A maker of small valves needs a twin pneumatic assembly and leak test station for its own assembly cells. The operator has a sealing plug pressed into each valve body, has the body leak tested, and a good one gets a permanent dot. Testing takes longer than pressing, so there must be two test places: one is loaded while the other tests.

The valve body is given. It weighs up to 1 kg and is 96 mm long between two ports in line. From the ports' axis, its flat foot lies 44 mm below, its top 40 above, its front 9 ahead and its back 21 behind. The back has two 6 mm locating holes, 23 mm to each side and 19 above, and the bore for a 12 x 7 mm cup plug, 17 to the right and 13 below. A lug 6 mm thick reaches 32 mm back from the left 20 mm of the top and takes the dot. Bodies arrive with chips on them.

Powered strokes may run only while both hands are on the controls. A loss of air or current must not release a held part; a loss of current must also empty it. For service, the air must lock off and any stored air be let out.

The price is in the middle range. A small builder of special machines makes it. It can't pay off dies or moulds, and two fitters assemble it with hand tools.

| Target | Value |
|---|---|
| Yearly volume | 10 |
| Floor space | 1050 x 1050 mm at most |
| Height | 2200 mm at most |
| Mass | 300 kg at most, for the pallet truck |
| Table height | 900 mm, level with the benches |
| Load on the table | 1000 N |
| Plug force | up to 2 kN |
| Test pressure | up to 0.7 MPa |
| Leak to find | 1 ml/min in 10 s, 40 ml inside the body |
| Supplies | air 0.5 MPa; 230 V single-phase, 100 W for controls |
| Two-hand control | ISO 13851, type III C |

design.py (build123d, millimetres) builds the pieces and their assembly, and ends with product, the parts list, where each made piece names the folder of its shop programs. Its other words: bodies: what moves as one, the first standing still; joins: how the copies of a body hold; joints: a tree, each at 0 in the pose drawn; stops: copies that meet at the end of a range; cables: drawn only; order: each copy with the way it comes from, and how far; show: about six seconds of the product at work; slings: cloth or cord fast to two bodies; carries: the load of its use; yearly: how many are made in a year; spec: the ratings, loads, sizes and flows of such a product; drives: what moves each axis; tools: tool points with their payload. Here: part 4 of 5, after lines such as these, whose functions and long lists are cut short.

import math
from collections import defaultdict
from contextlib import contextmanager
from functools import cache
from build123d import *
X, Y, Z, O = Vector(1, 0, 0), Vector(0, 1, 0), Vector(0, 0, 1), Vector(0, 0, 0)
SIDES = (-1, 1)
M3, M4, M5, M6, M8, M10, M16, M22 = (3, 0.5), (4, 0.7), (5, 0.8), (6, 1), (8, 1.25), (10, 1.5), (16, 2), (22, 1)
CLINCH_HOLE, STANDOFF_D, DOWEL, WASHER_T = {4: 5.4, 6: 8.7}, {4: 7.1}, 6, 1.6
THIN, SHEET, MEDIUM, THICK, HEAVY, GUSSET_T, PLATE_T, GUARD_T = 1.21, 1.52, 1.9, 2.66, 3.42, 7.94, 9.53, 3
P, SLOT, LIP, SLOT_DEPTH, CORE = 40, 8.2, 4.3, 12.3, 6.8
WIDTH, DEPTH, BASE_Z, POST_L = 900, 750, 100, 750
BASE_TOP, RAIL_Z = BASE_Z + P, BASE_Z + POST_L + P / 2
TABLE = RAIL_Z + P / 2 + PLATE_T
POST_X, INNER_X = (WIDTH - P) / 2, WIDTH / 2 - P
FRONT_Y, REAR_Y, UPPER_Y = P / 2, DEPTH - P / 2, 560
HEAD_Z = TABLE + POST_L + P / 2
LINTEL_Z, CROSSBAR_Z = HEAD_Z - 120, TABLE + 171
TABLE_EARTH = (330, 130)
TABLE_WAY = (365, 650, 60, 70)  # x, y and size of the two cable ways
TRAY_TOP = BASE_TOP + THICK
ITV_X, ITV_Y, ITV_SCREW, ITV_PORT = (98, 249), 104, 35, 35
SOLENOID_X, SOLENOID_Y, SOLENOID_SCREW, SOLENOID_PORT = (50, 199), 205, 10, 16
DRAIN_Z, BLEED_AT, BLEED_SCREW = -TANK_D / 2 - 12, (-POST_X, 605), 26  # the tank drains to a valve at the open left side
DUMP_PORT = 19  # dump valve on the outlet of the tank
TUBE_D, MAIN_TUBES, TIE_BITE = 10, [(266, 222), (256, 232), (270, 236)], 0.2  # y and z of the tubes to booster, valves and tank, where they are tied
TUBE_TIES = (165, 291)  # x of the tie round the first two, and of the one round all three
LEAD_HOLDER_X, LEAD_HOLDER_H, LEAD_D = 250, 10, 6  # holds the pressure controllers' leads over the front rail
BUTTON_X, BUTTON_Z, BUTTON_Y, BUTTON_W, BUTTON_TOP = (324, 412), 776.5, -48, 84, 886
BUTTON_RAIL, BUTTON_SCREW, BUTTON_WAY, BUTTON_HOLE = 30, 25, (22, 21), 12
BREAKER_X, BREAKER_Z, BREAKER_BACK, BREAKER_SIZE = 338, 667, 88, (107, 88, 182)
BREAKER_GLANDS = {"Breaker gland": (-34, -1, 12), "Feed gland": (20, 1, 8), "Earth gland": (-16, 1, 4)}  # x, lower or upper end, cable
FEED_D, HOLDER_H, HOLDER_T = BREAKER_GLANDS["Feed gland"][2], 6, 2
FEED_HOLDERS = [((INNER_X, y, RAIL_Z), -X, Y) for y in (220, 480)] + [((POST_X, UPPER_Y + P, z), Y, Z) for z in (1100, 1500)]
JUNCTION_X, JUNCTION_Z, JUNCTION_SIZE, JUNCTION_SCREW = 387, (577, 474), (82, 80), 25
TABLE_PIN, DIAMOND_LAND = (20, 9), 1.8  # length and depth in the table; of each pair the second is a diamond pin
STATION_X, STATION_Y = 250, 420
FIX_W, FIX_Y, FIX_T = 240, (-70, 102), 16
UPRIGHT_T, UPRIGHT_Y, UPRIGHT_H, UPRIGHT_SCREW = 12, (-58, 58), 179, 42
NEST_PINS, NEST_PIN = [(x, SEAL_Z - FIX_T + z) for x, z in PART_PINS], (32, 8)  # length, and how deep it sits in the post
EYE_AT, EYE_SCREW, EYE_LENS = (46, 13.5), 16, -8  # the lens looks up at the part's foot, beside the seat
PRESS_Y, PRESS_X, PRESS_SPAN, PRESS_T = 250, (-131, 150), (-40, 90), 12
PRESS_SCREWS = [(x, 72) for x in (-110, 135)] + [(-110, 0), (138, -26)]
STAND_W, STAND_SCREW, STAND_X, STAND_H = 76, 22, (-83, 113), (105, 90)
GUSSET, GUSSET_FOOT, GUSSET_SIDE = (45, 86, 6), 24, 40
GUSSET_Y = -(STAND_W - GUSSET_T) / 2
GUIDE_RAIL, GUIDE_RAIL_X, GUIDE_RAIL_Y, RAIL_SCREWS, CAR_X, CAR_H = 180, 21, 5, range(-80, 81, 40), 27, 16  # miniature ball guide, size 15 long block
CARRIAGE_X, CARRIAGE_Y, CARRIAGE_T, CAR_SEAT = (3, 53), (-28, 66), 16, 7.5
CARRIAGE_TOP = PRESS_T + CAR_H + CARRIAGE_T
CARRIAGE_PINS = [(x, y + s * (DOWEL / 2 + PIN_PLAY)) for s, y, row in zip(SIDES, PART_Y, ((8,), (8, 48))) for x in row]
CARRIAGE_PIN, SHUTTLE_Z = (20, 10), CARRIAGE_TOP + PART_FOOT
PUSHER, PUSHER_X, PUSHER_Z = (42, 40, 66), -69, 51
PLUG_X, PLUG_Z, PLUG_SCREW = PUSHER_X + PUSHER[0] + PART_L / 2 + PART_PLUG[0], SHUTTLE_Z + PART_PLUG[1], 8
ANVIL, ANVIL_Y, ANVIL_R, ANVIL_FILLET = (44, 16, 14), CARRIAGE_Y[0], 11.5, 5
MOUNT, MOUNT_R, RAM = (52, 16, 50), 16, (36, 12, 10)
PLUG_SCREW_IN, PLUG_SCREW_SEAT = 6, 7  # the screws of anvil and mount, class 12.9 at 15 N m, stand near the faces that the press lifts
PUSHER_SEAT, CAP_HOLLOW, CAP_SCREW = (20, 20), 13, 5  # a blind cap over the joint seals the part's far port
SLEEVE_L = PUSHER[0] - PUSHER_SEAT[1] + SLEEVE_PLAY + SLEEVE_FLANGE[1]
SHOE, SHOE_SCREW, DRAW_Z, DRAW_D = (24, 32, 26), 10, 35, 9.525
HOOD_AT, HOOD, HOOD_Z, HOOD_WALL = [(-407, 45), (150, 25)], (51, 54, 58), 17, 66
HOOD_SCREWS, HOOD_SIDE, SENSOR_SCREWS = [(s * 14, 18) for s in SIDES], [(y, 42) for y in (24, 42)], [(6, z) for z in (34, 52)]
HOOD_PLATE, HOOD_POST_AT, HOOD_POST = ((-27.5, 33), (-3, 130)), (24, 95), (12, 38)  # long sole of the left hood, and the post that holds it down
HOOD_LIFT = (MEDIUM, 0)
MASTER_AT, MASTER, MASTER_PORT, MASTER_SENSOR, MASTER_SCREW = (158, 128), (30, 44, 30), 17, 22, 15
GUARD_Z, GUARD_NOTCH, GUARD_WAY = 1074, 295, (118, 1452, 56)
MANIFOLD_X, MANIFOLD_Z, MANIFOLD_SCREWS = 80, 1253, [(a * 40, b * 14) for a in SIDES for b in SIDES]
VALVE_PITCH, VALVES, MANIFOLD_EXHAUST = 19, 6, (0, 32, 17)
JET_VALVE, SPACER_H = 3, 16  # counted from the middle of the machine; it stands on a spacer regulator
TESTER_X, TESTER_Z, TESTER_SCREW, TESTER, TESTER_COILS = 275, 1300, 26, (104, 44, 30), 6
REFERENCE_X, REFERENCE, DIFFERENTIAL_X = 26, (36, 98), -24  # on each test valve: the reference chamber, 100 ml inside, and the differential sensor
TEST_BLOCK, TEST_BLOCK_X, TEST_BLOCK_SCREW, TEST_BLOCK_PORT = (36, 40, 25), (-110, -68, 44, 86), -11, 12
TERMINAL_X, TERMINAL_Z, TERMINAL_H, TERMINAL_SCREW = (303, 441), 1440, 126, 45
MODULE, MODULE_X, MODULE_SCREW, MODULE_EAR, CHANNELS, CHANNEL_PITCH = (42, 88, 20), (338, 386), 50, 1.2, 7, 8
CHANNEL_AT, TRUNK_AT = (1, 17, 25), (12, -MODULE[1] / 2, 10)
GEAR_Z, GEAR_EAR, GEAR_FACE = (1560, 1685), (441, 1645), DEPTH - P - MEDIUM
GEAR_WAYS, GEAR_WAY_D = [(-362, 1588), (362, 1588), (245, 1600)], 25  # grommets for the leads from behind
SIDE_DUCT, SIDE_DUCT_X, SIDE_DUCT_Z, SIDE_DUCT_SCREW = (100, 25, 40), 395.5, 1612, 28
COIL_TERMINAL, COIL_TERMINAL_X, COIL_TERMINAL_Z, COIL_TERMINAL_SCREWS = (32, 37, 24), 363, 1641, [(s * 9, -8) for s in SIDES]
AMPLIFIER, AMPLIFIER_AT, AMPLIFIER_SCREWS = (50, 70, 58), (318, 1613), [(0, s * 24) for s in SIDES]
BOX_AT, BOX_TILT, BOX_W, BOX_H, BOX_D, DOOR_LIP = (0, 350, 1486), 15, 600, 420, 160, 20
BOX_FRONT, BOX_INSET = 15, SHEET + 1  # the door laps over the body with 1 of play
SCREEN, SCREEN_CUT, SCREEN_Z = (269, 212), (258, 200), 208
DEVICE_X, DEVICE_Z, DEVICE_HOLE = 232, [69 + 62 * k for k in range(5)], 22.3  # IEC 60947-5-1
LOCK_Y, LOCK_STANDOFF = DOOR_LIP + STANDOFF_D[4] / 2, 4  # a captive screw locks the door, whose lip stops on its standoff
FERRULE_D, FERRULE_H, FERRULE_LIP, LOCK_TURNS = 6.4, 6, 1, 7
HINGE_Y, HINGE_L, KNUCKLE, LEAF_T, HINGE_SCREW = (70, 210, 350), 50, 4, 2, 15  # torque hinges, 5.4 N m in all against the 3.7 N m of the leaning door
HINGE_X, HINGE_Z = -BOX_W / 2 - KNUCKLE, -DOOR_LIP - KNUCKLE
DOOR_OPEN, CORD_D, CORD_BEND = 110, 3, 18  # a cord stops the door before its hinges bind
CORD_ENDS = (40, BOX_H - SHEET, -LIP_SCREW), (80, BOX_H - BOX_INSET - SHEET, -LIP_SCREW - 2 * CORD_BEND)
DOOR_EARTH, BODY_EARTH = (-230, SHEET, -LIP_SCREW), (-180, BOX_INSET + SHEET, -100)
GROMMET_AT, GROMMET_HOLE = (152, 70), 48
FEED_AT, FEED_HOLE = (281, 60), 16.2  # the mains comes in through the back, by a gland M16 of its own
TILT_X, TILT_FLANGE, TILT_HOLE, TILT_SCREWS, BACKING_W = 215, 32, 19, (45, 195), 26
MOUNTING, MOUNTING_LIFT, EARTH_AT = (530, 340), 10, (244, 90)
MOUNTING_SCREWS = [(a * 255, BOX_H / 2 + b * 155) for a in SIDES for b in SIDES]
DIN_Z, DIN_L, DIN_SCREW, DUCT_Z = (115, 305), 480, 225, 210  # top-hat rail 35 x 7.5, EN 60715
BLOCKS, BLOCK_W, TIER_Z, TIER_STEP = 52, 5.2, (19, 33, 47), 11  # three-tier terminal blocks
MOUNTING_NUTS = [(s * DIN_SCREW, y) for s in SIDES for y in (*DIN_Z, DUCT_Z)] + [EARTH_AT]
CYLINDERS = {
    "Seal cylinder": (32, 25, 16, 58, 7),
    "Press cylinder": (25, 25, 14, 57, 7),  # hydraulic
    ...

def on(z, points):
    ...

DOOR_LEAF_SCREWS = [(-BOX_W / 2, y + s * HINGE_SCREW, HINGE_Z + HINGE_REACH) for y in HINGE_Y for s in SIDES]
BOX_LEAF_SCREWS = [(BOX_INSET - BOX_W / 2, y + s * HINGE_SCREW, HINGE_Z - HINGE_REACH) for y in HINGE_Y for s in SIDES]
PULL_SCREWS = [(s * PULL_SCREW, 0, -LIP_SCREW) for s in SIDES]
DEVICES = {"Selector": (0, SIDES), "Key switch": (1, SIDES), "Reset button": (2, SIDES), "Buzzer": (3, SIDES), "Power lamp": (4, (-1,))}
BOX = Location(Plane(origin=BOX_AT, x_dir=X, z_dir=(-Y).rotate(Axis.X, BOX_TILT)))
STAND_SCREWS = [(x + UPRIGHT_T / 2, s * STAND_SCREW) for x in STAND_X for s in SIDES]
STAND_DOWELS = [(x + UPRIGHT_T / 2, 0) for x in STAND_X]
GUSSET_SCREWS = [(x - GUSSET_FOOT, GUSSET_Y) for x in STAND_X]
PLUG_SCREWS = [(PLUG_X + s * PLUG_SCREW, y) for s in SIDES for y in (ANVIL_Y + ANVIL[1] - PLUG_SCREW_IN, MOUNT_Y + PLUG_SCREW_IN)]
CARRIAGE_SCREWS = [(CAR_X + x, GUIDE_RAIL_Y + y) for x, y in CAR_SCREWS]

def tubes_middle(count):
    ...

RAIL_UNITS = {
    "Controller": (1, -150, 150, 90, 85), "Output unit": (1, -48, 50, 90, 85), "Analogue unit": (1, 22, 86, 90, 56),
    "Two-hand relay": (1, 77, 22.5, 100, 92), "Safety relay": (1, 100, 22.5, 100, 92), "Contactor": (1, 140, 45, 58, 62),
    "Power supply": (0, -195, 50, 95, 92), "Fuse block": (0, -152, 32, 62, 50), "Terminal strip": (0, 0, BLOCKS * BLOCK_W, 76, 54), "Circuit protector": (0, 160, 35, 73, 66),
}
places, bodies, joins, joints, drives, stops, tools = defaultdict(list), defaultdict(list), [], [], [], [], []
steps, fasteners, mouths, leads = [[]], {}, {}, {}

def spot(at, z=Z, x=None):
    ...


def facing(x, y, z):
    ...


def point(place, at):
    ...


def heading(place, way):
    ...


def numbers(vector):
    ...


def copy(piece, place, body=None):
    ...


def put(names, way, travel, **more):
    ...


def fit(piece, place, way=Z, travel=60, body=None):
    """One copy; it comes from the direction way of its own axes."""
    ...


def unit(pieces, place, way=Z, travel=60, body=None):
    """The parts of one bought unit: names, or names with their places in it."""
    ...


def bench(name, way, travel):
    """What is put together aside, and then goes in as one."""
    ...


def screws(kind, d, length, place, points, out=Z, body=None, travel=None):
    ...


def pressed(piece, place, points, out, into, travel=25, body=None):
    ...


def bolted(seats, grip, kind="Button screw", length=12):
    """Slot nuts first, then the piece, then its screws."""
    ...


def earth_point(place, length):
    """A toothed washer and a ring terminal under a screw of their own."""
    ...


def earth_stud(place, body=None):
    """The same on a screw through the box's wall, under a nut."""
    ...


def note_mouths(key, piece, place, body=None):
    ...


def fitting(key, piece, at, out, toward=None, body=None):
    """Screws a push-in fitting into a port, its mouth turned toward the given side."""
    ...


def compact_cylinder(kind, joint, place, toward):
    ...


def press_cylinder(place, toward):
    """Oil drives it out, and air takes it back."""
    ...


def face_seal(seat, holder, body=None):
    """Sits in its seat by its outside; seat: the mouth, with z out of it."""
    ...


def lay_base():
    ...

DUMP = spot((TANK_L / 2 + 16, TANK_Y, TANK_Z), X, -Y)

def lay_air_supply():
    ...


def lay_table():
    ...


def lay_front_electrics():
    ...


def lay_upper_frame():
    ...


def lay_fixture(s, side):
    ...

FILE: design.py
def lay_plug_press():
    at = Pos(0, PRESS_Y, TABLE)
    with bench("press base", Z, 60):
        base = fit("Press base", at)
        rail = at * Pos(GUIDE_RAIL_X, GUIDE_RAIL_Y, PRESS_T)
        car = at * Pos(CAR_X, GUIDE_RAIL_Y, PRESS_T)
        block_parts = [copy("Guide block", car, "shuttle"), *[copy("Guide wiper", car * Rot(0, 0, a), "shuttle") for a in (0, 180)]]
        joins.extend([wiper, block_parts[0], "press"] for wiper in block_parts[1:])
        put([copy("Guide rail", rail), *block_parts], Z, 30)
        screws("Cap screw", 3, 10, rail, [(x, 0, 5.5) for x in RAIL_SCREWS if x])
        screws("Cap screw", 3, 10, rail, [(0, 0, 5.5)])
        steps[-1][-1]["aside"] = {name: [45, 0, 0] for name in block_parts}
        pressed("Dowel", at, on(1, STAND_DOWELS), Z, base)
        for x, piece in zip(STAND_X, ("Cylinder stand", "Port stand")):
            upright = fit(piece, at * spot((x, 0, PRESS_T), X, Y), Y)
            if piece == "Port stand":
                face_seal(at * spot((x, 0, SHUTTLE_Z), -X), upright)
            fit("Gusset", at * facing(x, GUSSET_Y, PRESS_T))
            screws("Cap screw", 4, 20, at, [(x + UPRIGHT_T, GUSSET_Y, PRESS_T + GUSSET_SIDE)], X)
        screws("Cap screw", 6, 20, at, on(7, STAND_SCREWS), -Z)
        screws("Cap screw", 4, 16, at, on(5, GUSSET_SCREWS), -Z)
    screws("Cap screw", 8, 20, at, on(PRESS_T, PRESS_SCREWS))
    compact_cylinder("Shuttle cylinder", "shuttle", at * spot((STAND_X[0], 0, SHUTTLE_Z), X, Y), Y)

    anvil = at * facing(PLUG_X, ANVIL_Y + ANVIL[1], CARRIAGE_TOP)
    with bench("shuttle", Z, 110):
        carriage = fit("Carriage", at * Pos(0, 0, CARRIAGE_TOP - CARRIAGE_T), body="shuttle")
        pressed("Carriage pin", at, on(CARRIAGE_TOP - CARRIAGE_PIN[1], CARRIAGE_PINS), Z, carriage, body="shuttle")
        fit("Press mount", at * facing(PLUG_X, CARRIAGE_Y[1], CARRIAGE_TOP), Y, body="shuttle")
        place = at * spot((PLUG_X, CARRIAGE_Y[1], PLUG_Z), -Y, Z)
        heads = on(CARRIAGE_TOP - CARRIAGE_T + PLUG_SCREW_SEAT, PLUG_SCREWS)
        screws("High-tensile screw", 6, 20, at, [head for head in heads if head[1] > 0], -Z, "shuttle")
        press_cylinder(place, (2 * Y + Z).normalized())
        face = place * spot(Z * (CYLINDERS["Press cylinder"][4] + RAM[1] + RAM[2]), -Z)
        tools.append({"on": fit("Press ram", face, -Z, 25, "plug press"), "at": numbers(face.position), "payload_kg": 0.2})
        fit("Anvil", anvil, Y, body="shuttle")
        screws("High-tensile screw", 6, 20, at, [head for head in heads if head[1] < 0], -Z, "shuttle")
        fit("Draw spacer", at * spot((PUSHER_X + SHOE[0], 0, DRAW_Z), X), -Z, body="shuttle")
        shoe = at * Pos(PUSHER_X, 0, PUSHER_Z - SHOE[2])
        fit("Pusher shoe", shoe, -X, body="shuttle")
        screws("Cap screw", 5, 80, at, [(PUSHER_X + 6, 0, DRAW_Z)], -X, "shuttle")
        fit("Pusher", at * spot((PUSHER_X, 0, PUSHER_Z), X, Y), Y, body="shuttle")
        fit("Pusher sleeve", at * spot((PUSHER_X, 0, SHUTTLE_Z), X), Z, 48, "shuttle")
        screws("Cap screw", 4, 30, shoe, [(SHOE[0] / 2, b * SHOE_SCREW, 6) for b in SIDES], -Z, "shuttle")
    screws("Cap screw", 3, 12, at, on(CARRIAGE_TOP - CAR_SEAT, CARRIAGE_SCREWS), Z, "shuttle")
    screws("Cap screw", 8, 35, at, [(PUSHER_X + SLEEVE_L, 0, SHUTTLE_Z)], X, "shuttle")
    front = at * spot((PUSHER_X + PUSHER[0], 0, SHUTTLE_Z), X)
    cap = fit("Pusher cap", front * Pos(0, 0, -PUSHER_SEAT[1]), Z, 25, "shuttle")
    fit("Set screw M4x10", front * spot((PUSHER_SEAT[0] / 2 - 0.1 + 10, 0, -CAP_SCREW), X), Z, 15, "shuttle")
    face_seal(front, cap, "shuttle")
    axis = anvil * Pos(0, PLUG_Z - CARRIAGE_TOP, 0)
    fit("Anvil peg", axis * spot(O, -Z), Z, 12, "shuttle")
    fit("Washer M6", axis * Pos(0, 0, ANVIL[1]), Z, 20, "shuttle")
    screws("Cap screw", 6, 20, axis, [Z * (ANVIL[1] + WASHER_T)], Z, "shuttle")
    place = at * spot((STAND_X[1] + UPRIGHT_T, 0, SHUTTLE_Z), X)
    unit(["Coupling socket", "Coupling plug", "Coupling tail"], place, Z, 15)
    note_mouths("press port", "Coupling tail", place)

    master = Pos(*MASTER_AT, TABLE)
    fit("Master block", master)
    screws("Cap screw", 4, 40, master, [(0, b * MASTER_SCREW, MASTER[2]) for b in SIDES])
    fitting("master out", "Master fitting", point(master, (MASTER[0] / 2, 0, MASTER_PORT)), X)
    fit("Pressure sensor", master * spot((-MASTER[0] / 2, 0, MASTER_SENSOR), -X), Z, 12)
    fitting("master in", "Small elbow", point(master, Z * MASTER[2]), Z, X)


def lay_hoods():
    sole = Pos(*HOOD_AT[0], TABLE)
    fit("Hood plate", sole)
    for (x, y), lift in zip(HOOD_AT, HOOD_LIFT):
        place = Pos(x, y, TABLE + lift)
        fit("Hood foot", place)
        screws("Button screw", 4, 10, place, on(THICK, HOOD_SCREWS))
        fit("Start sensor", place, -Y)
        screws("Button screw", 4, 12, place, [(a, HOOD[1] + 1 + THICK, b) for a, b in SENSOR_SCREWS], Y)
        fit("Hood", place * Pos(0, 0, HOOD_Z + HOOD[2]))
        screws("Button screw", 4, 10, place, [(HOOD[0] / 2, y, z) for y, z in HOOD_SIDE], X)
    fit("Hood post", sole * Pos(*HOOD_POST_AT, MEDIUM))
    screws("Cap screw", 4, 45, sole, [(*HOOD_POST_AT, MEDIUM + HOOD_POST[1])])


PLATE = BOX * Pos(0, 0, MOUNTING_LIFT - BOX_D + MEDIUM)


def weld_corners(piece, tray, inset, z, way, travel, body=None):
    for k, (a, b) in enumerate(((-1, -1), (1, -1), (1, 1), (-1, 1))):
        place = BOX * Pos(a * (BOX_W / 2 - inset), BOX_H / 2 + b * (BOX_H / 2 - inset), z) * Rot(0, 0, 90 * k)
        joins.append([fit(piece, place, way, travel, body), tray, "weld"])


def lay_control_box():
    forward = heading(BOX, Z)
    for s in SIDES:
        with bolted([((s * TILT_X + TILT_HOLE, UPPER_Y, z), -Y, X) for z in (LINTEL_Z, HEAD_Z)], THICK):
            with bench(f"tilt bracket {s:+}", -Y, 60):
                pressed("Clinch nut M6", BOX, [(s * TILT_X - TILT_HOLE, y, -BOX_D - THICK) for y in TILT_SCREWS], -Z, fit("Tilt bracket", Pos(s * TILT_X, 0, 0)), 8)
    with bench("box", forward, 60):
        body = fit("Box body", BOX)
        weld_corners("Box corner", body, BOX_INSET + SHEET, -(BOX_D + BOX_FRONT) / 2, Z, BOX_D)  # spot welds
        pressed("Standoff M4", BOX, on(-BOX_D, MOUNTING_SCREWS), Z, body)
        stop, = pressed("Lock standoff", BOX, [(0, BOX_INSET + SHEET, -LOCK_Y)], -Y, body, 10)
        pressed("Clinch nut M4", BOX, [Vector(at) + X * SHEET for at in BOX_LEAF_SCREWS], X, body, 8)
        for y in HINGE_Y:
            place = BOX * spot((HINGE_X, y, HINGE_Z), Y, X)
            leaves = [copy("Hinge box leaf", place), copy("Hinge door leaf", place, "door")]
            put(leaves, -X, 20)
        screws("Button screw", 4, 6, BOX, [Vector(at) - X * LEAF_T for at in BOX_LEAF_SCREWS], -X)
        joins.append([fit("Grommet", BOX * spot((GROMMET_AT[0], BOX_INSET, -GROMMET_AT[1]), -Y), Z, 15), body, "snap"])
        fit("Cable gland", BOX * spot((*FEED_AT, -BOX_D), -Z), Z, 15)
        fit("Gland nut", BOX * spot((*FEED_AT, SHEET - BOX_D), Z, Y), Z, 15)
        earth_stud(BOX * spot(BODY_EARTH, Y, -X))
    for s in SIDES:
        strip = BOX * Pos(s * TILT_X - TILT_HOLE, 0, SHEET - BOX_D)
        fit("Backing strip", strip, Z, 170)
        screws("Button screw", 6, 12, strip, [(0, y, THICK) for y in TILT_SCREWS])
    with bench("mounting plate", forward, 170):
        pressed("Clinch nut M4", PLATE, on(-MEDIUM, MOUNTING_NUTS), -Z, fit("Mounting plate", PLATE * Pos(0, 0, -MEDIUM)), 8)
        rails = [fit("DIN rail", PLATE * Pos(0, y, 0)) for y in DIN_Z]
        screws("Button screw", 4, 6, PLATE, [(s * DIN_SCREW, y, 1) for s in SIDES for y in DIN_Z])
        fit("Wire duct", PLATE * Pos(0, DUCT_Z, 0))
        screws("Button screw", 4, 6, PLATE, [(s * DIN_SCREW, DUCT_Z, 1.5) for s in SIDES])
        for kind, (row, x, width, *_) in RAIL_UNITS.items():
            joins.append([fit(kind, PLATE * Pos(x, DIN_Z[row], 0), X, DIN_L / 2 - x + width / 2 + 5), rails[row], "clamp"])
        earth_point(PLATE * Pos(*EARTH_AT, 0), 6)
    screws("Button screw", 4, 8, PLATE, on(0, MOUNTING_SCREWS))
    with bench("door", forward, 70):
        door = fit("Box door", BOX, body="door")
        weld_corners("Door corner", door, SHEET, -SHEET - BOX_FRONT / 2, -Z, DOOR_LIP, "door")  # TIG fillets
        pressed("Clinch nut M4", BOX, [Vector(at) + X * SHEET for at in DOOR_LEAF_SCREWS], X, door, 8, "door")
        pressed("Clinch nut M4", BOX, [Vector(at) + Y * SHEET for at in PULL_SCREWS], Y, door, 8, "door")
        earth_stud(BOX * spot(DOOR_EARTH, Y, X), "door")
        cord = copy("Door cord", BOX, "door")
        eyes = [copy("Cord eye", BOX * Pos(at), body) for at, body in zip(CORD_ENDS, ("door", None))]
        put([cord, *eyes], heading(BOX, -Z), 30)
        screws("Button screw", 4, 6, BOX, [Vector(CORD_ENDS[0]) + Y * SHEET], Y, "door")
        screen = BOX * Pos(0, SCREEN_Z, 0)
        unit(["Screen case", "Screen glass"], screen, body="door")
        for turn in (0, 180):
            for s in SIDES:
                fit("Screen clamp", screen * Rot(0, 0, turn) * Pos(s * 80, (SCREEN_CUT[1] - 1) / 2, 0), Y, 15, "door")
        for kind, (row, sides) in DEVICES.items():
            for s in sides:
                place = BOX * Pos(s * DEVICE_X, DEVICE_Z[row], 0)
                unit([kind, *{"Key switch": ["Keys"], "Reset button": ["Reset cap"], "Power lamp": ["Lamp lens"]}.get(kind, [])], place, body="door")
                fit("Ring nut", place * spot(Z * -SHEET, -Z), Z, 50, "door")
    screws("Button screw", 4, 6, BOX, [Vector(at) - X * LEAF_T for at in DOOR_LEAF_SCREWS], -X, "door")
    screws("Button screw", 4, 6, BOX, [Vector(CORD_ENDS[1]) + Y * SHEET], Y)
    lock, down, undone = BOX * spot((0, -SHEET, -LOCK_Y), -Y), heading(BOX, -Y), 360 * LOCK_TURNS
    with bench("pull", down, 20):
        pull = fit("Door pull", BOX * spot(O, Y, X), body="door")
        captive = [copy("Lock screw", lock, "door lock"), copy("Lock ferrule", lock, "door")]
        put(captive, down, 15)
        joins.append([captive[1], pull, "press"])
    screws("Button screw", 4, 6, BOX, [Vector(at) - Y * SHEET for at in PULL_SCREWS], -Y, "door")
    joints.append({"name": "door", "type": "hinge", "on": "frame", "moves": "door", "at": numbers(point(BOX, (HINGE_X, HINGE_Y[0], HINGE_Z))), "axis": numbers(down),
                   "range": [0, DOOR_OPEN], "after": {"door lock": undone}, "holds_by": leaves})
    joints.append({"name": "door lock", "type": "screw", "on": "door", "moves": "door lock", "at": numbers(lock.position), "axis": numbers(down), "pitch": M4[1], "range": [0, undone]})
    stops.append({"joint": "door lock", "at": undone, "between": captive})
    stops.append({"joint": "door", "at": 0, "between": [door, stop]})


lay_base()
lay_air_supply()
lay_table()
lay_front_electrics()
lay_upper_frame()
lay_fixture(-1, "left")
lay_fixture(1, "right")
lay_hoods()
lay_plug_press()
lay_control_box()
PLUG = spot((330, DEPTH + 40, 18), Y)
fit("Mains plug", PLUG)


# ---------------------------------------------------------------- tubes and cables
# Air: inlet 0.5 MPa > three filters > lockable shut-off valve > booster > tank, 0.8 MPa > soft-start dump valve > tee > regulator 1, 0.5 MPa > manifolds > throttles > cylinders
#      the tank's lowest point > lockable bleed valve, which drains it and empties it for service
#      each five-port valve is closed-centre with pilot checks: without current or air its cylinder stops and keeps its grip
#      one valve of each manifold feeds a pair of jets at 0.1 MPa, and only while the part sensor sees a part in front of them: they blow its back clean as it slides onto the pins
#      plug press: valve > air-oil intensifier, 63 to 20, 5 MPa > hose > cylinder of bore 25: 2.4 kN against the 2 kN that the plug needs; air on the rod's side takes it back
#          both its throttles meter in: the air into the intensifier sets the ram's speed, and the rod's side exhausts freely
#      the booster and each manifold exhaust through a silencer
#      tee > regulator 2 > branch > supply valve > pressure controller, up to 0.7 MPa > test valve > test block > seal head, for each station
#      the third outlet of the right test valve > master block > port of the plug press; that of the left is plugged
#      the part and the reference chamber fill together; the fill valve shuts, then the balance valve between them, and the differential sensor reads what the part loses
#      a leak of 1 ml/min from 40 ml is 400 Pa in 10 s, a fifth of that sensor's 2 kPa; the sensors in the test blocks watch the test pressure and find gross leaks
#      without current the supply valve shuts, and the module's valves fall open and empty part and chamber
# Mains, 100-240 V, 1.3 A: plug > breaker, 10 A > four cable holders > gland of the box > circuit protector, 3 A > power supply
#      earth: breaker > table and frame, 4 mm2; breaker > terminal strip > power supply, mounting plate, box and door, each on a screw of its own
# 24 V, 4.2 A, from the power supply, by three fuses of 2 A; the terminal strip has 156 ways, of which the field takes 124 and the supplies and earths 24
#      first fuse, 1.6 A: controller 0.55 A, analogue unit 0.13 A, screen 0.6 A, both relays and the contactor's coil 0.25 A, lamp and buzzers 0.05 A; the door's switches and buzzers are wired to the controller
#      second fuse, 0.7 A: reed switches, part sensors and the stations' pressure sensors: a lead each to the sensor modules, a trunk of 9 cores from each module
#          start sensors and start buttons: leads to the junction blocks, a trunk of 8 cores from each; the buttons go on to the two-hand relay
#          emergency stops, to the safety relay, tank's pressure switch, plug press's pressure sensor and pressure controllers: a lead each, unbroken to the box
#          differential sensors: a lead each to the leak amplifier, and a trunk of 4 cores from it
#          33 of the controller's 36 inputs and 7 of the analogue unit's 8 are in use
#      third fuse, 1.1 A > contactor, which either emergency stop drops > dump valve 0.2 A, and by controller outputs two supply valves 0.2 A, opened one after the other, two test valves 0.5 A and the 4 coils of the jets' valves
#          contactor > the two-hand relay's two contacts in series > output unit > the 20 coils of the cylinders' valves; with the jets', twelve coils at a time take 0.2 A
#          a red lead goes from each valve and test valve to the coil terminal of its side, and a trunk of 20 cores from there
#          so no slide closes, marks or opens unless both start buttons are held; only the jets and the leak test run with the hands off them

cables = []
BUNDLE_TIE = 610  # y of the ties on the fixtures' tubes
BLUE, WHITE, RED, GREY, DARK, EARTH = "#1850d8 plastic", "white plastic", "#d02838 plastic", "#8c8e90 rubber", "black rubber", "#40a030 plastic"


def end_at(at, out, place=Pos()):
    return "frame", point(place, at), heading(place, out)


def lay(d, finish, start, end, via=(), lead=(0, 0), radius=70, carried=0):
    """A tube or cable from one end (body, point, way out) to the other, round the corners via, each rounded as far as its neighbours leave room.
    The first corners, as many as carried, move with the start's body."""
    (first_body, a, a_out), (last_body, b, b_out) = start, end
    corners = [a, *[a + a_out * lead[0]] * bool(lead[0]), *map(Vector, via), *[b + b_out * lead[1]] * bool(lead[1]), b]
    runs = [q - p for p, q in zip(corners, corners[1:])]
    turns = [0, *(math.tan(math.radians(u.get_angle(v)) / 2) for u, v in zip(runs, runs[1:])), 0]
    through = [(first_body, a, a_out)]
    for k in range(1, len(runs)):
        u, v = runs[k - 1].normalized(), runs[k].normalized()
        arc = [(corners[k], v)]
        if turns[k] > 0.02:
            r = min(radius, runs[k - 1].length / (turns[k - 1] + turns[k]), runs[k].length / (turns[k] + turns[k + 1]))
            crown = corners[k] + (v - u).normalized() * r * (math.hypot(1, turns[k]) - 1)
            arc = [(corners[k] - u * r * turns[k], u), *[(crown, (u + v).normalized())] * (turns[k] > 0.5), (corners[k] + v * r * turns[k], v)]
        through += [(first_body if k <= carried else "frame", p, way) for p, way in arc if (p - through[-1][1]).length > 1.5 and (p - b).length > 1.5]
    free = [(body, p) for body, p in ((first_body, a), (last_body, b)) if body != "frame" and not carried]  # a moving end needs a free span
    through = through[:1] + [t for t in through[1:] if all((t[1] - p).length > 110 for _, p in free)] + [(last_body, b, -b_out)]
    cables.append({"d": d, "finish": finish, "through": [[body, numbers(p), numbers(way)] for body, p, way in through]})
    return through


def tie(piece, at, along, across):
    put([copy(piece, spot(at, along, across))], along, 10, in_place="tied")


def tie_pair(runs, near):
    """Round two cables that lie side by side."""
    (_, a, along), (_, b, _) = (min(run, key=lambda t: (t[1] - Vector(near)).length) for run in runs)
    across = b - a - along * (b - a).dot(along)
    tie("Cable tie", a + across / 2, along, across)


def mouth(key, k=0):
    return mouths[key][k]


def up_through_table(s, dx, dy, low, high):
    return [(s * (TABLE_WAY[0] + dx), TABLE_WAY[1] + dy, z) for z in (low, high)]


def lay_main_air():
    for k in (0, 1):
        lay(10, BLUE, mouth(("filter out", k)), mouth(("filter in", k + 1)))
    for k, s in enumerate(SIDES):
        lay(10, BLUE, mouth(("regulator in", s)), mouth("regulator tee", k))
    lay(10, BLUE, mouth("clean air"), mouth("booster feed", 1), lead=(30, 30))
    lay(10, BLUE, mouth("booster feed"), mouth("booster"), [(140, 270, 220), *[(x, *MAIN_TUBES[0]) for x in TUBE_TIES], (428, *MAIN_TUBES[0]), (428, 338, 205), (10, 338, 205), (10, 338, 470)], (0, 70))
    lay(10, BLUE, mouth("tank"), mouth("tank feed"), [(437, 330, 290), (437, *MAIN_TUBES[2]), (TUBE_TIES[1], *MAIN_TUBES[2])], (50, 0))
    lay(10, BLUE, mouth("tank feed", 1), mouth("regulator tee", 2), lead=(30, 30))
    lay(10, BLUE, mouth(("regulator out", -1)), mouth("valve feed", 1), lead=(30, 30))
    lay(10, BLUE, mouth("valve feed"), mouth(("manifold", 1), -2), [*[(x, *MAIN_TUBES[1]) for x in TUBE_TIES], (440, *MAIN_TUBES[1]), (440, 420, 215), *up_through_table(1, -18, 24, 215, 1140), (188, 780, 1140)], (0, 38), 40)
    lay(10, BLUE, mouth(("manifold", 1), -1), mouth(("manifold", -1), -2))
    lay(10, BLUE, mouth(("regulator out", 1)), mouth("test branch"), lead=(40, 35))
    for count, x, piece in zip((2, 3), TUBE_TIES, ("Tube tie", "Wide tube tie")):
        tie(piece, (x, *tuple(tubes_middle(count))[:2]), X, Y)
    lay(6, BLUE, mouth("drain"), mouth("bleed"), [(-170, BLEED_AT[1], 180)], (60, 70))
    lay(6, RED, mouth("test branch", 1), mouth(("supply in", 1)), [(398, 219, 156), (315, 212, 156), (285, 205, 215)], (0, 38))
    lay(6, RED, mouth("test branch", 2), mouth(("supply in", -1)), [(398, 233, 156), (330, 258, 156), (160, 258, 156), (135, 222, 218)], (0, 41))
    for k, s in enumerate(SIDES):
        lay(6, RED, mouth(("supply out", s)), mouth(("controller in", s)), lead=(18, 18))
        side = 405 + 8 * k
        lay(6, WHITE, mouth(("controller out", s)), mouth(("test valve", s), 0),
            [(330, 165 - 8 * k, 196), (side + 12, 200, 196), (side + 12, 420, 190), *up_through_table(1, -20, 8 - 8 * k, 190, 1150 + 10 * k), (340, 790, 1150 + 10 * k), (mouth(("test valve", s))[1].X, 800 - 12 * k, 1150 + 10 * k)], (40, 60), 40)


def lay_fixture_air(s, side):
    x = s * STATION_X
    centre = "shuttle" if s < 0 else "plug press"
    inner, outer = (f"{side} station {end} seal" for end in ("right", "left")[::-s])
    routes = [
        ((centre, "back"), [(-34, 345, 1030)] if s < 0 else [(5, 460, 1010)], 45), ((centre, "out"), [(-42, 335, 1038)] if s < 0 else [(12, 470, 1002)], 45),
        ((f"{side} hold-down", "back"), [(x - 25, 530, 1232)], 88), ((f"{side} hold-down", "out"), [(x - 25 - s * 20, 533, 1240)], 62),
        ((f"{side} marker", "back"), [], 55), ((f"{side} marker", "out"), [], 55),
        ((side, "jet", -s), [(x - s * 20, 506, 1060), (x - s * 90, 512, 1064)], 24), ((side, "jet", s), [(x, 516, 1068), (x - s * 90, 520, 1073)], 24),
        ((inner, "back"), [], 45), ((inner, "out"), [], 40),
        ((outer, "back"), [(s * 170, 528, 1008)], 90), ((outer, "out"), [(s * 170, 536, 1001)], 98),
    ]
    valves = sorted(mouths[("manifold", s)][:2 * VALVES], key=lambda m: (round(abs(m[1].X)), m[1].Y))
    for k, ((key, via, lead), valve) in enumerate(zip(routes, valves)):
        lane, z, y = s * (28 + 7 * (k // 2)), 1038 - 8 * (k % 2), 790 + 9 * (k % 2)
        bundle = [*via, (lane, 528, z), (lane, BUNDLE_TIE, z), (lane, y, z)]
        if key == ("plug press", "out"):  # its air goes to the intensifier, and the oil hose takes its place in the bundle
            lay(6, BLUE, mouth(key), valve, [(320, 812, 1060), (valve[1].X + 40, 812, 1110)], (50, 60), 45)
            lay(6, BLUE, mouth("press oil"), mouth("intensifier oil"), bundle, (lead, 60), 45)
        else:
            lay(6, BLUE, mouth(key), valve, [*bundle, (lane, y, 1110)], (lead, 50), 45)
    tie("Bundle tie", (s * 45.5, BUNDLE_TIE, 1034), Y, -X)
    for k, seal in enumerate((outer, inner)):
        block_at = (k, 3 - k)[s > 0]
        head = mouth((seal, "test"))
        lay(6, WHITE, mouth(("test valve", s), 1 + k), mouth(("block in", block_at)), [(s * 200, 815, 1125 + 9 * k)], (110, 52), 45)
        lay(6, WHITE, mouth(("block out", block_at)), head, [(s * (225 - 20 * k), 680, 1205 - 10 * k), (s * (270 - 60 * k), 650, 1040), (head[1].X, 625, head[1].Z)], (80 - 10 * k, 0), 60)


def lay_press_air():
    lay(6, WHITE, mouth("press port"), mouth("master out"), [(350, 235, 962), (400, 170, 938), (345, 128, 917)], (35, 0))
    lay(6, WHITE, mouth("master in"), mouth(("test valve", 1), 3), [(235, 200, 904), (235, 310, 904), (392, 320, 904), (392, 560, 904), (392, 600, 960), (380, 640, 1170), (330, 800, 1170), (251, 800, 1170)], (45, 50), 40)


def coil(x, y, half_width, half_depth, first, last):
    """Spare length that lies coiled on the table, in sixths of a turn."""
    turns = range(first, last, 1 if last > first else -1)
    return [(x + half_width * math.cos(k * math.pi / 3), y + half_depth * math.sin(k * math.pi / 3), TABLE + 3 + 0.9 * rise) for rise, k in enumerate(turns)]


def channel(s, which, k):
    """The k-th input of one of a side's two sensor modules: the last is for a pressure sensor, the others for switches."""
    x, top, z = CHANNEL_AT
    return end_at((x, top - CHANNEL_PITCH * k, z), X, facing(s * MODULE_X[which], GEAR_FACE, TERMINAL_Z))


def lay_sensor_leads(s, side):
    x = s * STATION_X
    inner, outer = (f"{side} station {end} seal" for end in ("right", "left")[::-s])
    low_way = [(s * 50, 545, 925), (s * 385, 545, 925), (s * 392, 600, 1000)]
    high_way = [(s * 390, 535, 1062), (s * 395, 600, 1062)]
    routes = [(lead, [(s * 440, 520, 985), (s * 395, 545, 1030), (s * 395, 600, 1040)], abs(s * 444 - lead[1].X)) for lead in leads[outer]]
    routes += [(lead, low_way, abs(s * 52 - lead[1].X)) for lead in leads[inner]]
    routes += [(lead, [(lead[1].X, 378, 1114), (x + s * 92, 378, 1114), (x + s * 92, 520, 1114), *high_way], lead[1].Z - 1140) for lead in leads[f"{side} hold-down"]]
    routes += [(lead, [(lead[1].X, 510, 1212), (x + s * 90, 525, 1150), *high_way], 1215 - lead[1].Z) for lead in leads[f"{side} marker"]]
    if s < 0:
        routes += [(lead, [(-188, 305, 935), (-50, 340, 930), *low_way], lead[1].X + 188) for lead in leads["shuttle"]]
    else:
        routes += [(lead, [(44, 387, lead[1].Z - 36), *low_way], 387 - lead[1].Y) for lead in leads["plug press"]]
    reed_switches = len(routes)
    turns = coil(x, 295, 75, 45, 0, -14) if s > 0 else coil(-290, 235, 95, 75, 0, -16)
    spare = [(x + 92, 345, TABLE + 24), *turns, (s * 410, 300, TABLE + 14), (s * 400, 500, TABLE + 14)]
    routes += [(end_at((x + EYE_AT[0] + 21, STATION_Y + EYE_AT[1], TABLE + FIX_T + 6), X), [*spare, low_way[2]], 21)]
    ends = [channel(s, *divmod(k, CHANNELS - 1)) for k in range(len(routes))] + [channel(s, which, CHANNELS - 1) for which in (0, 1)]
    routes += [(end_at((b, REAR_Y - P / 2 - 24, CROSSBAR_Z + P / 2 + TEST_BLOCK_PORT), -Y), [(b + s * 40, 680, 1075), (s * 385, 680, 1075)], 16) for b in TEST_BLOCK_X if b * s > 0]
    for k, ((start, via, lead), end) in enumerate(zip(routes, ends)):
        dx, dy = s * 3 * (k % 4), 3 * (k // 4)
        beside = 23 - (TERMINAL_Z + CHANNEL_AT[1] - end[1].Z) / 5  # the higher the input, the wider the bow
        rise = [(s * 392 + dx, 655 + dy, 1110), (s * 392 + dx, 655 + dy, 1335), (end[1].X + beside, 670 + dy, 1380)]
        lay(2.6 if k < reed_switches else 3.4, GREY, start, end, [*via, *rise], (lead, beside), 60 if k == reed_switches else 25, 2 * (start[0] == "shuttle"))  # two cores, or three


STRIP, field_cores = "Terminal strip", []
GROMMET_LANES = [Vector(r, 0).rotate(Axis.Z, 360 * k / count) for r, count in ((15.5, 12), (8, 6), (0, 1)) for k in range(count)]

def terminal(kind, x, edge, tier=0):
    """A terminal on the lower (-1) or upper (1) edge of a unit on the rails."""
    row, _, _, height, _ = RAIL_UNITS[kind]
    return end_at((x, DIN_Z[row] + edge * (height / 2 - TIER_STEP * tier * (kind == STRIP)), TIER_Z[tier]), Y * edge, PLATE)


def into_box(d, finish, start, via, lead, cores, radius=45):
    """On through the guard and the grommet, in a lane of its own, to the next free ways of the terminal strip, left of its three earth blocks."""
    a, b, _ = GROMMET_LANES[len(field_cores)]
    end = terminal(STRIP, BLOCK_W * (BLOCKS / 2 - 3 - (sum(field_cores) + cores / 2) / len(TIER_Z)), -1, len(field_cores) % 2)
    field_cores.append(cores)
    x, z = GUARD_WAY[0] + a, GUARD_WAY[1] + b
    grommet = [point(BOX, (GROMMET_AT[0] + a, y, b - GROMMET_AT[1])) for y in (-62 + b, 30)]
    return lay(d, finish, start, end, [*via, (x, 650 - b, LINTEL_Z), (x, 650 - b, z), (x, 520, z), *grommet], (lead, 30), radius)


def junction(s, edge, k):
    return end_at((s * JUNCTION_X, P - 10 - 11 * k, JUNCTION_Z[s > 0] + edge * 31), Z * edge)


def gland(piece):
    x, s, _ = BREAKER_GLANDS[piece]
    return end_at((BREAKER_X + x, BREAKER_BACK - 40, BREAKER_Z + s * (BREAKER_SIZE[2] + 5) / 2), Z * s)


def riser(s, dx, dy, low):
    """Through a cable way of the table, and up behind the upper post."""
    x, y = s * (POST_X + dx / 2), TABLE_WAY[1] + dy
    return [*up_through_table(s, dx, dy, low, 960 - dx), (x, y, 1050 - dx), (x, y, LINTEL_Z)]


def lay_mains():
    lay(12, GREY, gland("Breaker gland"), end_at(O, -Z, PLUG), [(284, 48, 450), (325, 50, 376), (403, 70, 376), (436, 130, 385), (436, 300, 420), (436, 600, 420), (330, 600, 200), (330, 600, 18)], (60, 0))
    lay(4, EARTH, gland("Earth gland"), end_at((TABLE_EARTH[0], TABLE_EARTH[1] - 16, TABLE - PLATE_T - 3), -Y), [(TABLE_EARTH[0], 62, 850)], (45, 25), 15)
    (x, _, z), _, (post_x, post_y, _), _ = (Vector(at) + out * (HOLDER_H + FEED_D / 2) for at, out, _ in FEED_HOLDERS)
    outside, inside = (point(BOX, (*FEED_AT, depth - BOX_D)) for depth in (-128, 40))
    via = [(x, 130, z), (x, 530, z), (385, 570, 845), *up_through_table(1, 20, -28, 845, 925), (post_x, post_y, 990), (post_x, post_y, outside.Z - 64), outside, inside]
    lay(FEED_D, WHITE, gland("Feed gland"), terminal("Circuit protector", 160, -1), via, (62, 36), 30)


def lay_operator_leads():
    for s in SIDES:
        start, stop = (end_at((s * (x - BUTTON_WAY[0]), BUTTON_Y + 35, BUTTON_Z + BUTTON_WAY[1]), Y) for x in BUTTON_X)
        x, y = HOOD_AT[s > 0]
        touch = end_at((x + 14, y + 46, TABLE + HOOD_LIFT[s > 0] + 26), -Z)
        if s < 0:
            lay(5, DARK, start, junction(s, 1, 0), [(-340, 110, 745), (-352, 50, 690)], (115, 45))
            lay(3, GREY, touch, junction(s, 1, 1), [(-440, y + 30, TABLE + 12), (-462, y + 25, TABLE + 8), (-460, 100, 830), (-440, 110, 760), (-400, 60, 720)], (16, 60))
            ways = [[(-368, 50 + d, 475), (-385, 60 + d, 435), (-430, 90 + d, 440), (-432, 150 + d, 790), (-372 - d, 330, 770), (-370 - d, 330, 690), (-330, 330, 630 - d), (-270, 330, 630 - d),
                     (-224 + d, 330, 695), (-222 + d, 330, 785), (-254 + 3 * d, 350, 840), *riser(s, 18, 22 - 1.5 * d, 790 + d)] for d in (0, 8)]
            pair = into_box(7, DARK, junction(s, -1, 0), ways[0], 40, 8, 70), into_box(7, DARK, stop, [(-390, 105, 735), (-400, 62, 680), (-372, 60, 560), *ways[1]], 115, 4, 70)
            tie_pair(pair, (-237, 330, 675))
        else:
            lay(5, DARK, start, junction(s, -1, 1), [(400, 112, 740), (400, 112, 385)], (124, 58), 40)
            lay(3, GREY, touch, junction(s, 1, 0), [(112, y + 46, TABLE + 8), (118, -8, TABLE + 6), (190, -8, 855), (272, -4, 835), (268, 110, 790), (375, 120, 740), (375, 120, 525)], (18, 20), 30)
            ways = [[(425, 290, 546 - d), (345, 330, 546 - d), (290 - d, 330, 577), (274 - d, 330, 670), (277 - d, 330, 765), (308 - d, 345, 840), *riser(s, 18, 22 - 1.5 * d, 790 + d)] for d in (0, 8)]
            into_box(7, DARK, junction(s, -1, 0), [(420, 95, 400), (436, 150, 470), *ways[0]], 45, 8, 70)
            into_box(7, DARK, stop, [(410, 140, 740), (410, 140, 560), *ways[1]], 124, 4, 70)


def lay_air_leads():
    def behind_post(x):
        return [(x, 50, 270), (x, 50, 770), (x, 130, 838), (x, 560, 838)]

    for k, (x, x_valve) in enumerate(zip(ITV_X, SOLENOID_X)):
        plug = end_at((x - 29, ITV_Y + 8, TRAY_TOP + 134), -X)
        held = FRONT_Y + 11.5, BASE_TOP + LEAD_HOLDER_H + LEAD_D * (k + 0.5)
        via = [(x - 78, 70, 215), (x - 60 - 25 * k, 50, 165), *[(at, *held) for at in (x + 10 - 60 * k, LEAD_HOLDER_X, 330)], (402, 48, 205 + 10 * k)]
        into_box(LEAD_D, WHITE, plug, [*via, *behind_post(424 + 7 * k), *riser(1, 14 * k - 12, -14, 842)], 28, 4)
        solenoid = end_at((x_valve - 20, SOLENOID_Y + 28, TRAY_TOP + 68), Y)
        via = [(x_valve + 20, 284, 150 + 5 * k), (418, 284, 152 + 5 * k), (438 + 6 * k, 120, 200)]
        into_box(4, DARK, solenoid, [*via, *behind_post(438 + 6 * k), *riser(1, 14 * k - 12, -6, 834)], 22, 2, 30)
    into_box(3, DARK, end_at((-57, 0, DUMP_PORT), -X, DUMP), [(447, 600, 430), (440, 660, 500), (440, 660, 780), *riser(1, 14, -14, 842)], 22, 2, 20)
    into_box(3.4, DARK, end_at((0, 39, DUMP_PORT), Y, DUMP), [(444, 560, 300), (432, 670, 380), (432, 670, 780), *riser(1, 14, -6, 834)], 22, 3, 20)
    sensor = end_at((MASTER_AT[0] - MASTER[0] / 2 - 24, MASTER_AT[1], TABLE + MASTER_SENSOR), -X)
    into_box(3.4, GREY, sensor, [(100, 185, TABLE + 3), (404, 215, TABLE + 3), (404, 500, TABLE + 8), (404, 640, TABLE + 10), (445, 650, 970), (445, 650, LINTEL_Z)], 18, 3, 25)


def lay_trunks():
    for s in SIDES:
        for j, x in enumerate(MODULE_X):
            behind_post = [(s * (POST_X - 6), 672 - 8 * j, z) for z in (1362 + 6 * j, LINTEL_Z)]
            into_box(6, GREY, end_at(TRUNK_AT, -Y, facing(s * x, GEAR_FACE, TERMINAL_Z)), behind_post, 34 - 6 * j, 9)


def through_gear_plate(way, k, count):
    """The k-th of the lanes in a grommet, from behind the upper rear panel to the plate's front."""
    lane = Vector(GEAR_WAYS[way]) + Vector(5.5 * (k < 6), 0).rotate(Axis.Z, 360 * k / count)
    return [(lane.X, y, lane.Y) for y in (DEPTH + 34, GEAR_FACE - 14)]


def lay_gear_leads():
    (_, height, depth), duct_y = COIL_TERMINAL, GEAR_FACE - COIL_TERMINAL[2] / 2
    for way, s in enumerate(SIDES):
        block_at = facing(s * COIL_TERMINAL_X, GEAR_FACE, COIL_TERMINAL_Z)
        valves = [end_at((s * (MANIFOLD_X + (k - (VALVES - 1) / 2) * VALVE_PITCH), DEPTH + MEDIUM + 46 + SPACER_H * (k == JET_VALVE), MANIFOLD_Z + 66), Z) for k in range(VALVES)]
        for k, start in enumerate([*valves, end_at((s * TESTER_X, DEPTH + MEDIUM + 52, TESTER_Z + 22), Z)]):
            behind, front = through_gear_plate(way, k, VALVES)
            end = end_at((behind[0] - s * COIL_TERMINAL_X + 4 * (k % 3 - 1), -height / 2, depth - 10), -Y, block_at)
            lay(3 if k < VALVES else 4, RED, start, end, [(behind[0], behind[1], 1500), behind, front], (100, 0), 14)  # three cores to a valve, seven to the test valve
        trunk = end_at((-s * 10, height / 2, depth / 2), Y, block_at)
        via = [(s * SIDE_DUCT_X, duct_y, trunk[1].Z + 22), (s * SIDE_DUCT_X, duct_y, LINTEL_Z - 12), (s * 300, 655, LINTEL_Z)]
        into_box(7, GREY, trunk, via, 22, 2 * VALVES + TESTER_COILS + 2, 22)
        sensor = end_at((s * TESTER_X - DIFFERENTIAL_X, DEPTH + MEDIUM + TESTER[2] / 2, TESTER_Z + TESTER[1] / 2 + 38), Z)
        behind, front = through_gear_plate(2, way, 2)
        end = end_at((AMPLIFIER_AT[0] - AMPLIFIER[0] / 2, GEAR_FACE - 30 - 8 * way, behind[2]), -X)
        lay(4, DARK, sensor, end, [(behind[0], behind[1], 1520), behind, (front[0], end[1].Y, front[2])], (90, 0), 25)
    into_box(5, GREY, end_at((AMPLIFIER_AT[0], GEAR_FACE - AMPLIFIER[2] + 14, AMPLIFIER_AT[1] - AMPLIFIER[1] / 2), -Z), [], AMPLIFIER_AT[1] - AMPLIFIER[1] / 2 - LINTEL_Z, 4)


def lay_box_wires():
    def wire(finish, a, b, d=2.5):
        """From terminal to terminal through the duct; each end is a unit, an x and a tier."""
        ends = [terminal(kind, x, 1 - 2 * RAIL_UNITS[kind][0], tier) for kind, x, tier in (a, b)]
        lane = DUCT_Z + (len(cables) % 9 - 4) * (3 if d < 4 else 1)
        lay(d, finish, *ends, [point(PLATE, (x, lane, TIER_Z[tier])) for _, x, tier in (a, b) if a[1] != b[1]], radius=3.2 * d)

    supply, fuses, two_hand, safety = "Power supply", "Fuse block", "Two-hand relay", "Safety relay"
    wire(DARK, ("Circuit protector", 158, 0), (supply, -202, 0))
    wire(WHITE, ("Circuit protector", 162, 0), (supply, -198, 0))
    wire(EARTH, (STRIP, 123, 1), (supply, -200, 1))
    wire(RED, (supply, -182, 0), (fuses, -160, 0))
    wire(BLUE, (supply, -178, 0), (STRIP, -123, 0))
    for x in (-143, -140):
        wire(RED, (fuses, x, 0), (STRIP, x + 20, 1))
    for way, kind, x, tier in ((-117, "Controller", -160, 0), (-103, "Analogue unit", 40, 0), (-100, two_hand, 80, 1), (-97, safety, 100, 1)):
        wire(RED, (STRIP, way, 1), (kind, x - 3, tier))
        wire(BLUE, (STRIP, way, 0), (kind, x + 3, tier))
    wire(RED, (safety, 100, 1), ("Contactor", 138, 0))  # its coil
    wire(BLUE, ("Contactor", 142, 0), (STRIP, -120, 0))
    wire(RED, (fuses, -137, 0), ("Contactor", 120, 0))  # the valves' current
    wire(RED, ("Contactor", 157, 1), (STRIP, 60, 1))
    wire(RED, ("Contactor", 157, 0), ("Controller", -80, 1))
    wire(RED, ("Contactor", 160, 0), (two_hand, 80, 1))
    wire(RED, (two_hand, 80, 2), ("Output unit", -40, 1))
    wire(BLUE, ("Output unit", -60, 1), (STRIP, -83, 1))
    wire(BLUE, (two_hand, 77, 2), ("Controller", -100, 1))  # their signal contacts
    wire(BLUE, (safety, 100, 2), ("Controller", -120, 1))
    looms = [(120, two_hand, 80), (100, safety, 100), (60, "Analogue unit", 20), (40, "Analogue unit", 0), (80, "Controller", -100),
             (20, "Controller", -140), (0, "Controller", -120), (-20, "Controller", -80), (-60, "Output unit", -60), (-80, "Output unit", -40)]
    for x, kind, to in looms:  # twelve cores each
        wire(GREY, (STRIP, x, 0), (kind, to, 0), 5)

    low = TIER_Z[0]
    lay(2.5, EARTH, terminal(STRIP, 127, -1), end_at((EARTH_AT[0] - 16, EARTH_AT[1], 3), -X, PLATE), [point(PLATE, p) for p in ((127, 56, 10), (196, 56, 10), (196, EARTH_AT[1], 10))], (0, 10), 12)
    lay(2.5, EARTH, terminal("Circuit protector", 150, -1), terminal(STRIP, 132, -1), [point(PLATE, (x, 62, low)) for x in (150, 132)], radius=10)
    lug = Vector(BODY_EARTH) + Vector(16, 3, 0)
    lay(2.5, EARTH, end_at(lug, X, BOX), terminal(STRIP, -132, -1), [point(BOX, (-122, 25, -110))], (30, 30), 15)

    def from_door(d, finish, at, out, via, end):
        """Along the door to its hinged edge, and up beside the hinges in a run that twists as the door swings."""
        a, b = (2.6 * (k - 2) for k in (len(cables) % 5, len(cables) // 5 % 5))
        x, lane = (PLATE.inverse() * Pos(end[1])).position.X, DUCT_Z + b
        on_door = [*(Vector(p) + Vector(0, 0, b) for p in via), (-280 + a, 30, -40 + b), (-280 + a, 62, -40 + b)]
        in_box = [(-280 + a, 160, -11 + b), (-280 + a, lane, -11 + b), (-280 + a, lane, -112 + a), (x, lane, -112 + a)]
        lay(d, finish, ("door", point(BOX, at), heading(BOX, out)), end, [point(BOX, p) for p in on_door + in_box], radius=14, carried=len(on_door))

    from_door(2.5, EARTH, Vector(DOOR_EARTH) + Vector(-16, 3, 0), -X, [(-262, 6, -16)], terminal(STRIP, -123, 1, 2))
    for x, end in ((-60, terminal("Controller", -160, -1, 1)), (-20, terminal(STRIP, -118, 1, 2))):
        from_door(4, GREY, (x, SCREEN_Z, -46), -Z, [(x, SCREEN_Z, -68), (-246, SCREEN_Z, -68), (-246, 30, -40)], end)
    for k, (kind, row, s) in enumerate((kind, row, s) for kind, (row, sides) in DEVICES.items() for s in sides):
        slot, beside = k // 3, 3 * (k % 3 - 1)
        signal = terminal(STRIP, -80, 1, 1) if kind == "Power lamp" else terminal("Controller", -220 + 20 * slot + beside, -1, 1)
        for b, finish, end in zip(SIDES, (BLUE, RED), (signal, terminal(STRIP, -100 + 20 * slot + beside, 1, 2))):
            pole, y = s * DEVICE_X + 5 * b, DEVICE_Z[row]
            from_door(2.5, finish, (pole, y, -44), -Z, [(pole, y, -62), (s * 257, y, -62), (s * 257, 30, -40)], end)


lay_main_air()
lay_press_air()
for s, side in zip(SIDES, ("left", "right")):
    lay_fixture_air(s, side)
    lay_sensor_leads(s, side)
lay_mains()
lay_operator_leads()
lay_air_leads()
lay_trunks()
lay_gear_leads()
lay_box_wires()


# ---------------------------------------------------------------- what each piece is

PLATED, BRIGHT, BEIGE, IVORY, BLACK = "zinc steel", "stainless steel", "#dcdac0 paint", "#e4e1d2 plastic", "black plastic"
PROFILE, S235, DC01, INOX, POM = "aluminium 6063-T6", "mild steel S235", "steel DC01", "stainless steel 304", "acetal (POM)"
AL6061, AL5052 = "aluminium 6061-T6", "aluminium 5052-H32"

MADE = {
    (PROFILE, "aluminium"): ["Post", "Centre post", "Upper centre post", "Long rail", "Side rail", "Table rail", "Head rail"],
    (S235, PLATED): ["Foot plate", "Table plate", "Fixture base", "Upright", "Bridge", "Fascia", "Nest plate", "Nest post", "Press base", "Cylinder stand", "Port stand", "Gusset", "Carriage", "Press mount", "Backing strip"],
    (S235, "blackened steel"): ["Pusher shoe"],
    ("steel C45", "blackened steel"): ["Anvil"],
    (INOX, BRIGHT): ["Tray", "Air panel", "Rear strip", "Button bracket", "Breaker bracket", "Junction plate", "Door pull"],
    (DC01, BEIGE): ["Terminal plate", "Box body", "Box corner", "Box door", "Door corner"],
    (S235, BEIGE): ["Tilt bracket"],
    (AL5052, "#aaa88e paint"): ["Lower rear panel"],
    (AL5052, "#d6d4c8 paint"): ["Gear plate"],
    (DC01, "#d6d4c8 paint"): ["Upper rear panel"],
    (DC01, "#ffd800 paint"): ["Hood"],
    (S235, "#ffd800 paint"): ["Hood foot", "Hood plate"],
    ("galvanised steel DX51D", PLATED): ["Mounting plate"],
    ("acrylic", "clear"): ["Rear guard", "Fixture guard"],
    (AL6061, "aluminium"): ["Test block", "Master block", "Tie plate"],
    ("steel C45", PLATED): ["Press ram"],
    ("stainless steel 303", BRIGHT): ["Seal head", "Pad", "Punch holder", "Hood post", "Anvil peg", "Draw spacer", "Pusher sleeve", "Pusher cap"],
    ("hardened shaft steel", "chrome"): ["Guide rod", "Knob rod"],
    ("phosphor bronze", "bronze"): ["Guide bush"],
    ("brass C360", "brass"): ["Upright bush"],
    ("tool steel O1", "steel"): ["Punch"],
    (POM, "white plastic"): ["Pusher"],
    (POM, "#8a8a90 plastic"): ["Seat"],
}

# Bought units: their catalogue name, and each part with its finish, material and grams
UNITS = {
    "spring-loaded hammer nut M6 for slot 8": [("Slot nut", PLATED, "steel", 4)],
    "die-cast corner bracket 42 x 42 for slot 8": [("Corner bracket", "aluminium", "aluminium", 38)],
    "die-cast stepped gusset bracket 42 x 42 for slot 8": [("Stepped bracket", "aluminium", "aluminium", 42)],
    "profile end cap 40 x 40": [("End cap", BLACK, "PA6", 5)],
    "levelling foot M16, pad 60": [("Levelling foot", PLATED, "steel", 480)],
    "air tank 38 L 1 MPa": [("Tank", "#c9ccd2 paint", "steel", 19000)],
    "tank safety valve G1/2, 1 MPa": [("Safety valve", "brass", "brass", 90)],
    "exhaust silencer G1/4, 30 dB": [("Silencer", "white plastic", "PE", 4)],
    "reducing bush G1/2 to G1/4": [("Tank bush", "brass", "brass", 40)],
    "booster regulator 2:1, bore 100, with gauge": [
        ("Booster body", "#b4b4ac paint", "aluminium", 3000), ("Booster barrel", "aluminium", "aluminium", 1690), ("Booster pipe", "aluminium", "aluminium", 10), ("Booster pistons", "steel", "aluminium", 1900),
        ("Booster knob", BLACK, "ABS", 200), ("Booster gauge", BLACK, "steel", 50), ("Booster dial", "white paint", "aluminium", 5)],
    "air filter G1/4 with auto drain and bracket": [
        ("Filter head", "#e4e1d2 paint", "aluminium", 150), ("Filter bowl", "clear", "PC", 35), ("Filter element", "#6c6c70 plastic", "PP", 25),
        ("Filter drain", "#26283c plastic", "acetal", 15), ("Filter bracket", PLATED, "steel", 45)],
    "air coupling plug with elbow G1/4": [("Inlet coupling", "nickel", "brass", 110)],
    "lockable hand shut-off valve G1/4 with nipple": [("Shut-off valve", "#e4e1d2 paint", "aluminium", 130)],
    "lockable ball valve with silencer and bracket, push-in 6 mm": [("Bleed valve", "nickel", "brass", 110)],
    "pressure regulator G1/4 with gauge and bracket": [
        ("Regulator body", "#e4e1d2 paint", "aluminium", 230), ("Regulator knob", "#c4c0b4 plastic", "acetal", 40), ("Regulator bracket", PLATED, "steel", 70),
        ("Regulator gauge", "#50545a paint", "steel", 50), ("Regulator dial", "white paint", "aluminium", 5)],
    "electro-pneumatic regulator 24 V 0.12 A, 4-20 mA, G1/4": [
        ("Pressure controller base", "#b4b4ac paint", "aluminium", 220), ("Pressure controller cover", IVORY, "ABS", 120),
        ("Pressure controller display", "#b02848 plastic", "PC", 5), ("Pressure controller bracket", PLATED, "steel", 65)],
    "two-port solenoid valve G1/4, 24 V 2 W held, 7 W to open": [("Supply valve body", "brass", "brass", 280), ("Supply valve coil", BLACK, "PA6", 220)],
    "three-port soft-start dump valve G1/4 with silencer, vents when off, 24 V 4 W": [("Dump valve body", "aluminium", "aluminium", 90), ("Dump valve coil", BLACK, "PA6", 110)],
    "pressure switch 0-1 MPa, M5, 24 V 15 mA": [("Pressure switch", "nickel", "brass", 20)],
    "push-in blanking plug 6 mm": [("Small plug", "white plastic", "PBT", 1)],
    "push-in fitting G1/4, 10 mm": [("Straight fitting", "brass", "brass", 22)],
    "push-in elbow G1/4, 10 mm": [("Elbow stud", "brass", "brass", 16), ("Elbow body", "white plastic", "PBT", 9)],
    "push-in elbow G1/4, 6 mm": [("Brass elbow", "brass", "brass", 30)],
    "push-in elbow M5, 6 mm": [("Small elbow", "brass", "brass", 5)],
    "push-in fitting M5, 6 mm": [("Small fitting", "nickel", "brass", 4)],
    "push-in union elbow, 10 mm": [("Union elbow", "white plastic", "PBT", 12)],
    "push-in union tee, 10 mm": [("Union tee", "white plastic", "PBT", 16)],
    "push-in branch, 10 mm to two of 6 mm": [("Branch", "white plastic", "PBT", 12)],
    "push-in blanking plug 10 mm": [("Blanking plug", "white plastic", "PBT", 2)],
    "meter-out speed controller G1/8, 6 mm": [("Throttle", "white plastic", "PBT", 14)],
    "meter-in speed controller G1/8, 6 mm": [("Meter-in throttle", "white plastic", "PBT", 14)],
    "meter-out speed controller M5, 6 mm": [("Small throttle", "white plastic", "PBT", 7)],
    "pressure sensor 0-1 MPa, M5, 24 V 15 mA": [("Pressure sensor", "nickel", "brass", 20)],
    "quick coupling G1/8 with plug, 6 mm": [("Coupling socket", "blackened steel", "steel", 55), ("Coupling plug", "nickel", "brass", 25), ("Coupling tail", "brass", "brass", 12)],
    "long push-in fitting G1/8, 6 mm": [("Master fitting", "nickel", "brass", 40)],
    "manifold with six closed-centre five-port double solenoid valves 24 V 0.4 W with pilot checks, one on a spacer regulator": [
        ("Manifold", "aluminium", "aluminium", 620), ("Solenoid valve", IVORY, "aluminium", 105), ("Jet regulator", "aluminium", "aluminium", 70)],
    "differential leak test module: fill, balance, vent and three isolating valves, all normally open, 24 V 6 W, reference chamber 100 ml, differential sensor 2 kPa": [
        ("Test valve body", "aluminium", "aluminium", 340), ("Test valve coils", BLACK, "PA6", 330),
        ("Reference chamber", "aluminium", "aluminium", 65), ("Differential sensor", BRIGHT, "stainless steel", 110)],
    "two-channel amplifier for differential sensors, 4-20 mA, 24 V 2 W": [("Leak amplifier", "#4a4a54 plastic", "ABS", 160)],
    "air-oil pressure intensifier 1:10, bores 63 and 20, 19 ml a stroke, 7 MPa, spring return, with oil cup": [
        ("Intensifier", "aluminium", "aluminium", 1700), ("Oil cup", "#d8a030 plastic", "PC", 60)],
    "banjo hose fitting G1/8 for hydraulic hose 6 mm, 20 MPa": [("Hose elbow", PLATED, "steel", 28)],
    "sensor distribution terminal, 7 inputs, 24 V 0.5 A, fused, with lamp": [
        ("Sensor module", "#ece6cc plastic", "ABS", 55), ("Sensor module strap", PLATED, "steel", 34),
        ("Sensor module terminals", "#b4b4b8 plastic", "PA6", 22), ("Sensor module lamp", "#80401c plastic", "PC", 0.2)],
    "terminal block, 20 ways in two tiers, 24 V 6 A, with cover": [("Coil terminal", "white plastic", "PA6", 35)],
    f"hardened and ground diamond locating pin {DOWEL} r6 x {TABLE_PIN[0]}": [("Diamond pin", "steel", "steel", 3.5)],
    f"hardened and ground locating pin {DOWEL} r6 x {NEST_PIN[0]}, tapered head": [("Nest pin", "steel", "steel", 7)],
    f"hardened and ground locating pin {DOWEL} r6 x {CARRIAGE_PIN[0]}, tapered head": [("Carriage pin", "steel", "steel", 4)],
    "fluted knob 30, M6": [("Knob", BLACK, "bakelite", 18)],
    "photoelectric sensor, side view, range 1-15 mm, 24 V 20 mA": [("Part sensor", "#8c8ca4 plastic", "PBT", 12)],
    "miniature linear ball guide size 15, long block, rail 180": [("Guide rail", "steel", "steel", 190), ("Guide block", "steel", "steel", 88), ("Guide wiper", BLACK, "acetal", 2)],
    "optical touch start sensor 24 V 40 mA": [("Start sensor", "#e0a800 plastic", "ABS", 70)],
    "guarded start button in box, 24 V 3 A": [
        ("Start box base", BLACK, "ABS", 40), ("Start box", "#ddd5bc plastic", "ABS", 170), ("Start guard", BLACK, "PA6", 25), ("Start button", "#4cae8c plastic", "PC", 12)],
    "emergency stop in box, two NC contacts 24 V 3 A": [
        ("Stop box base", BLACK, "ABS", 40), ("Stop box", "#ddd5bc plastic", "ABS", 170), ("Stop collar", BLACK, "PA6", 15), ("Stop mushroom", "#f03020 plastic", "PC", 15)],
    "earth-leakage breaker 240 V 10 A in box, rotary handle": [
        ("Breaker case", "#dcdcb4 paint", "steel", 1300), ("Breaker escutcheon", "#9c9470 plastic", "ABS", 15), ("Breaker handle", BLACK, "PA6", 25),
        ("Breaker gland", BLACK, "PA6", 8), ("Feed gland", BLACK, "PA6", 5), ("Earth gland", BLACK, "PA6", 3)],
    "junction block, 8 ways in two tiers, 24 V 6 A, with rail clip": [("Junction block", BLACK, "PA6", 45)],
    "end clip for top-hat rail": [("End stop", PLATED, "steel", 15)],
    "top-hat rail 35 x 7.5, 44 long": [("Short DIN rail", PLATED, "steel", 15)],
    "mains plug 240 V 15 A with earth": [("Mains plug", BLACK, "PVC", 70)],
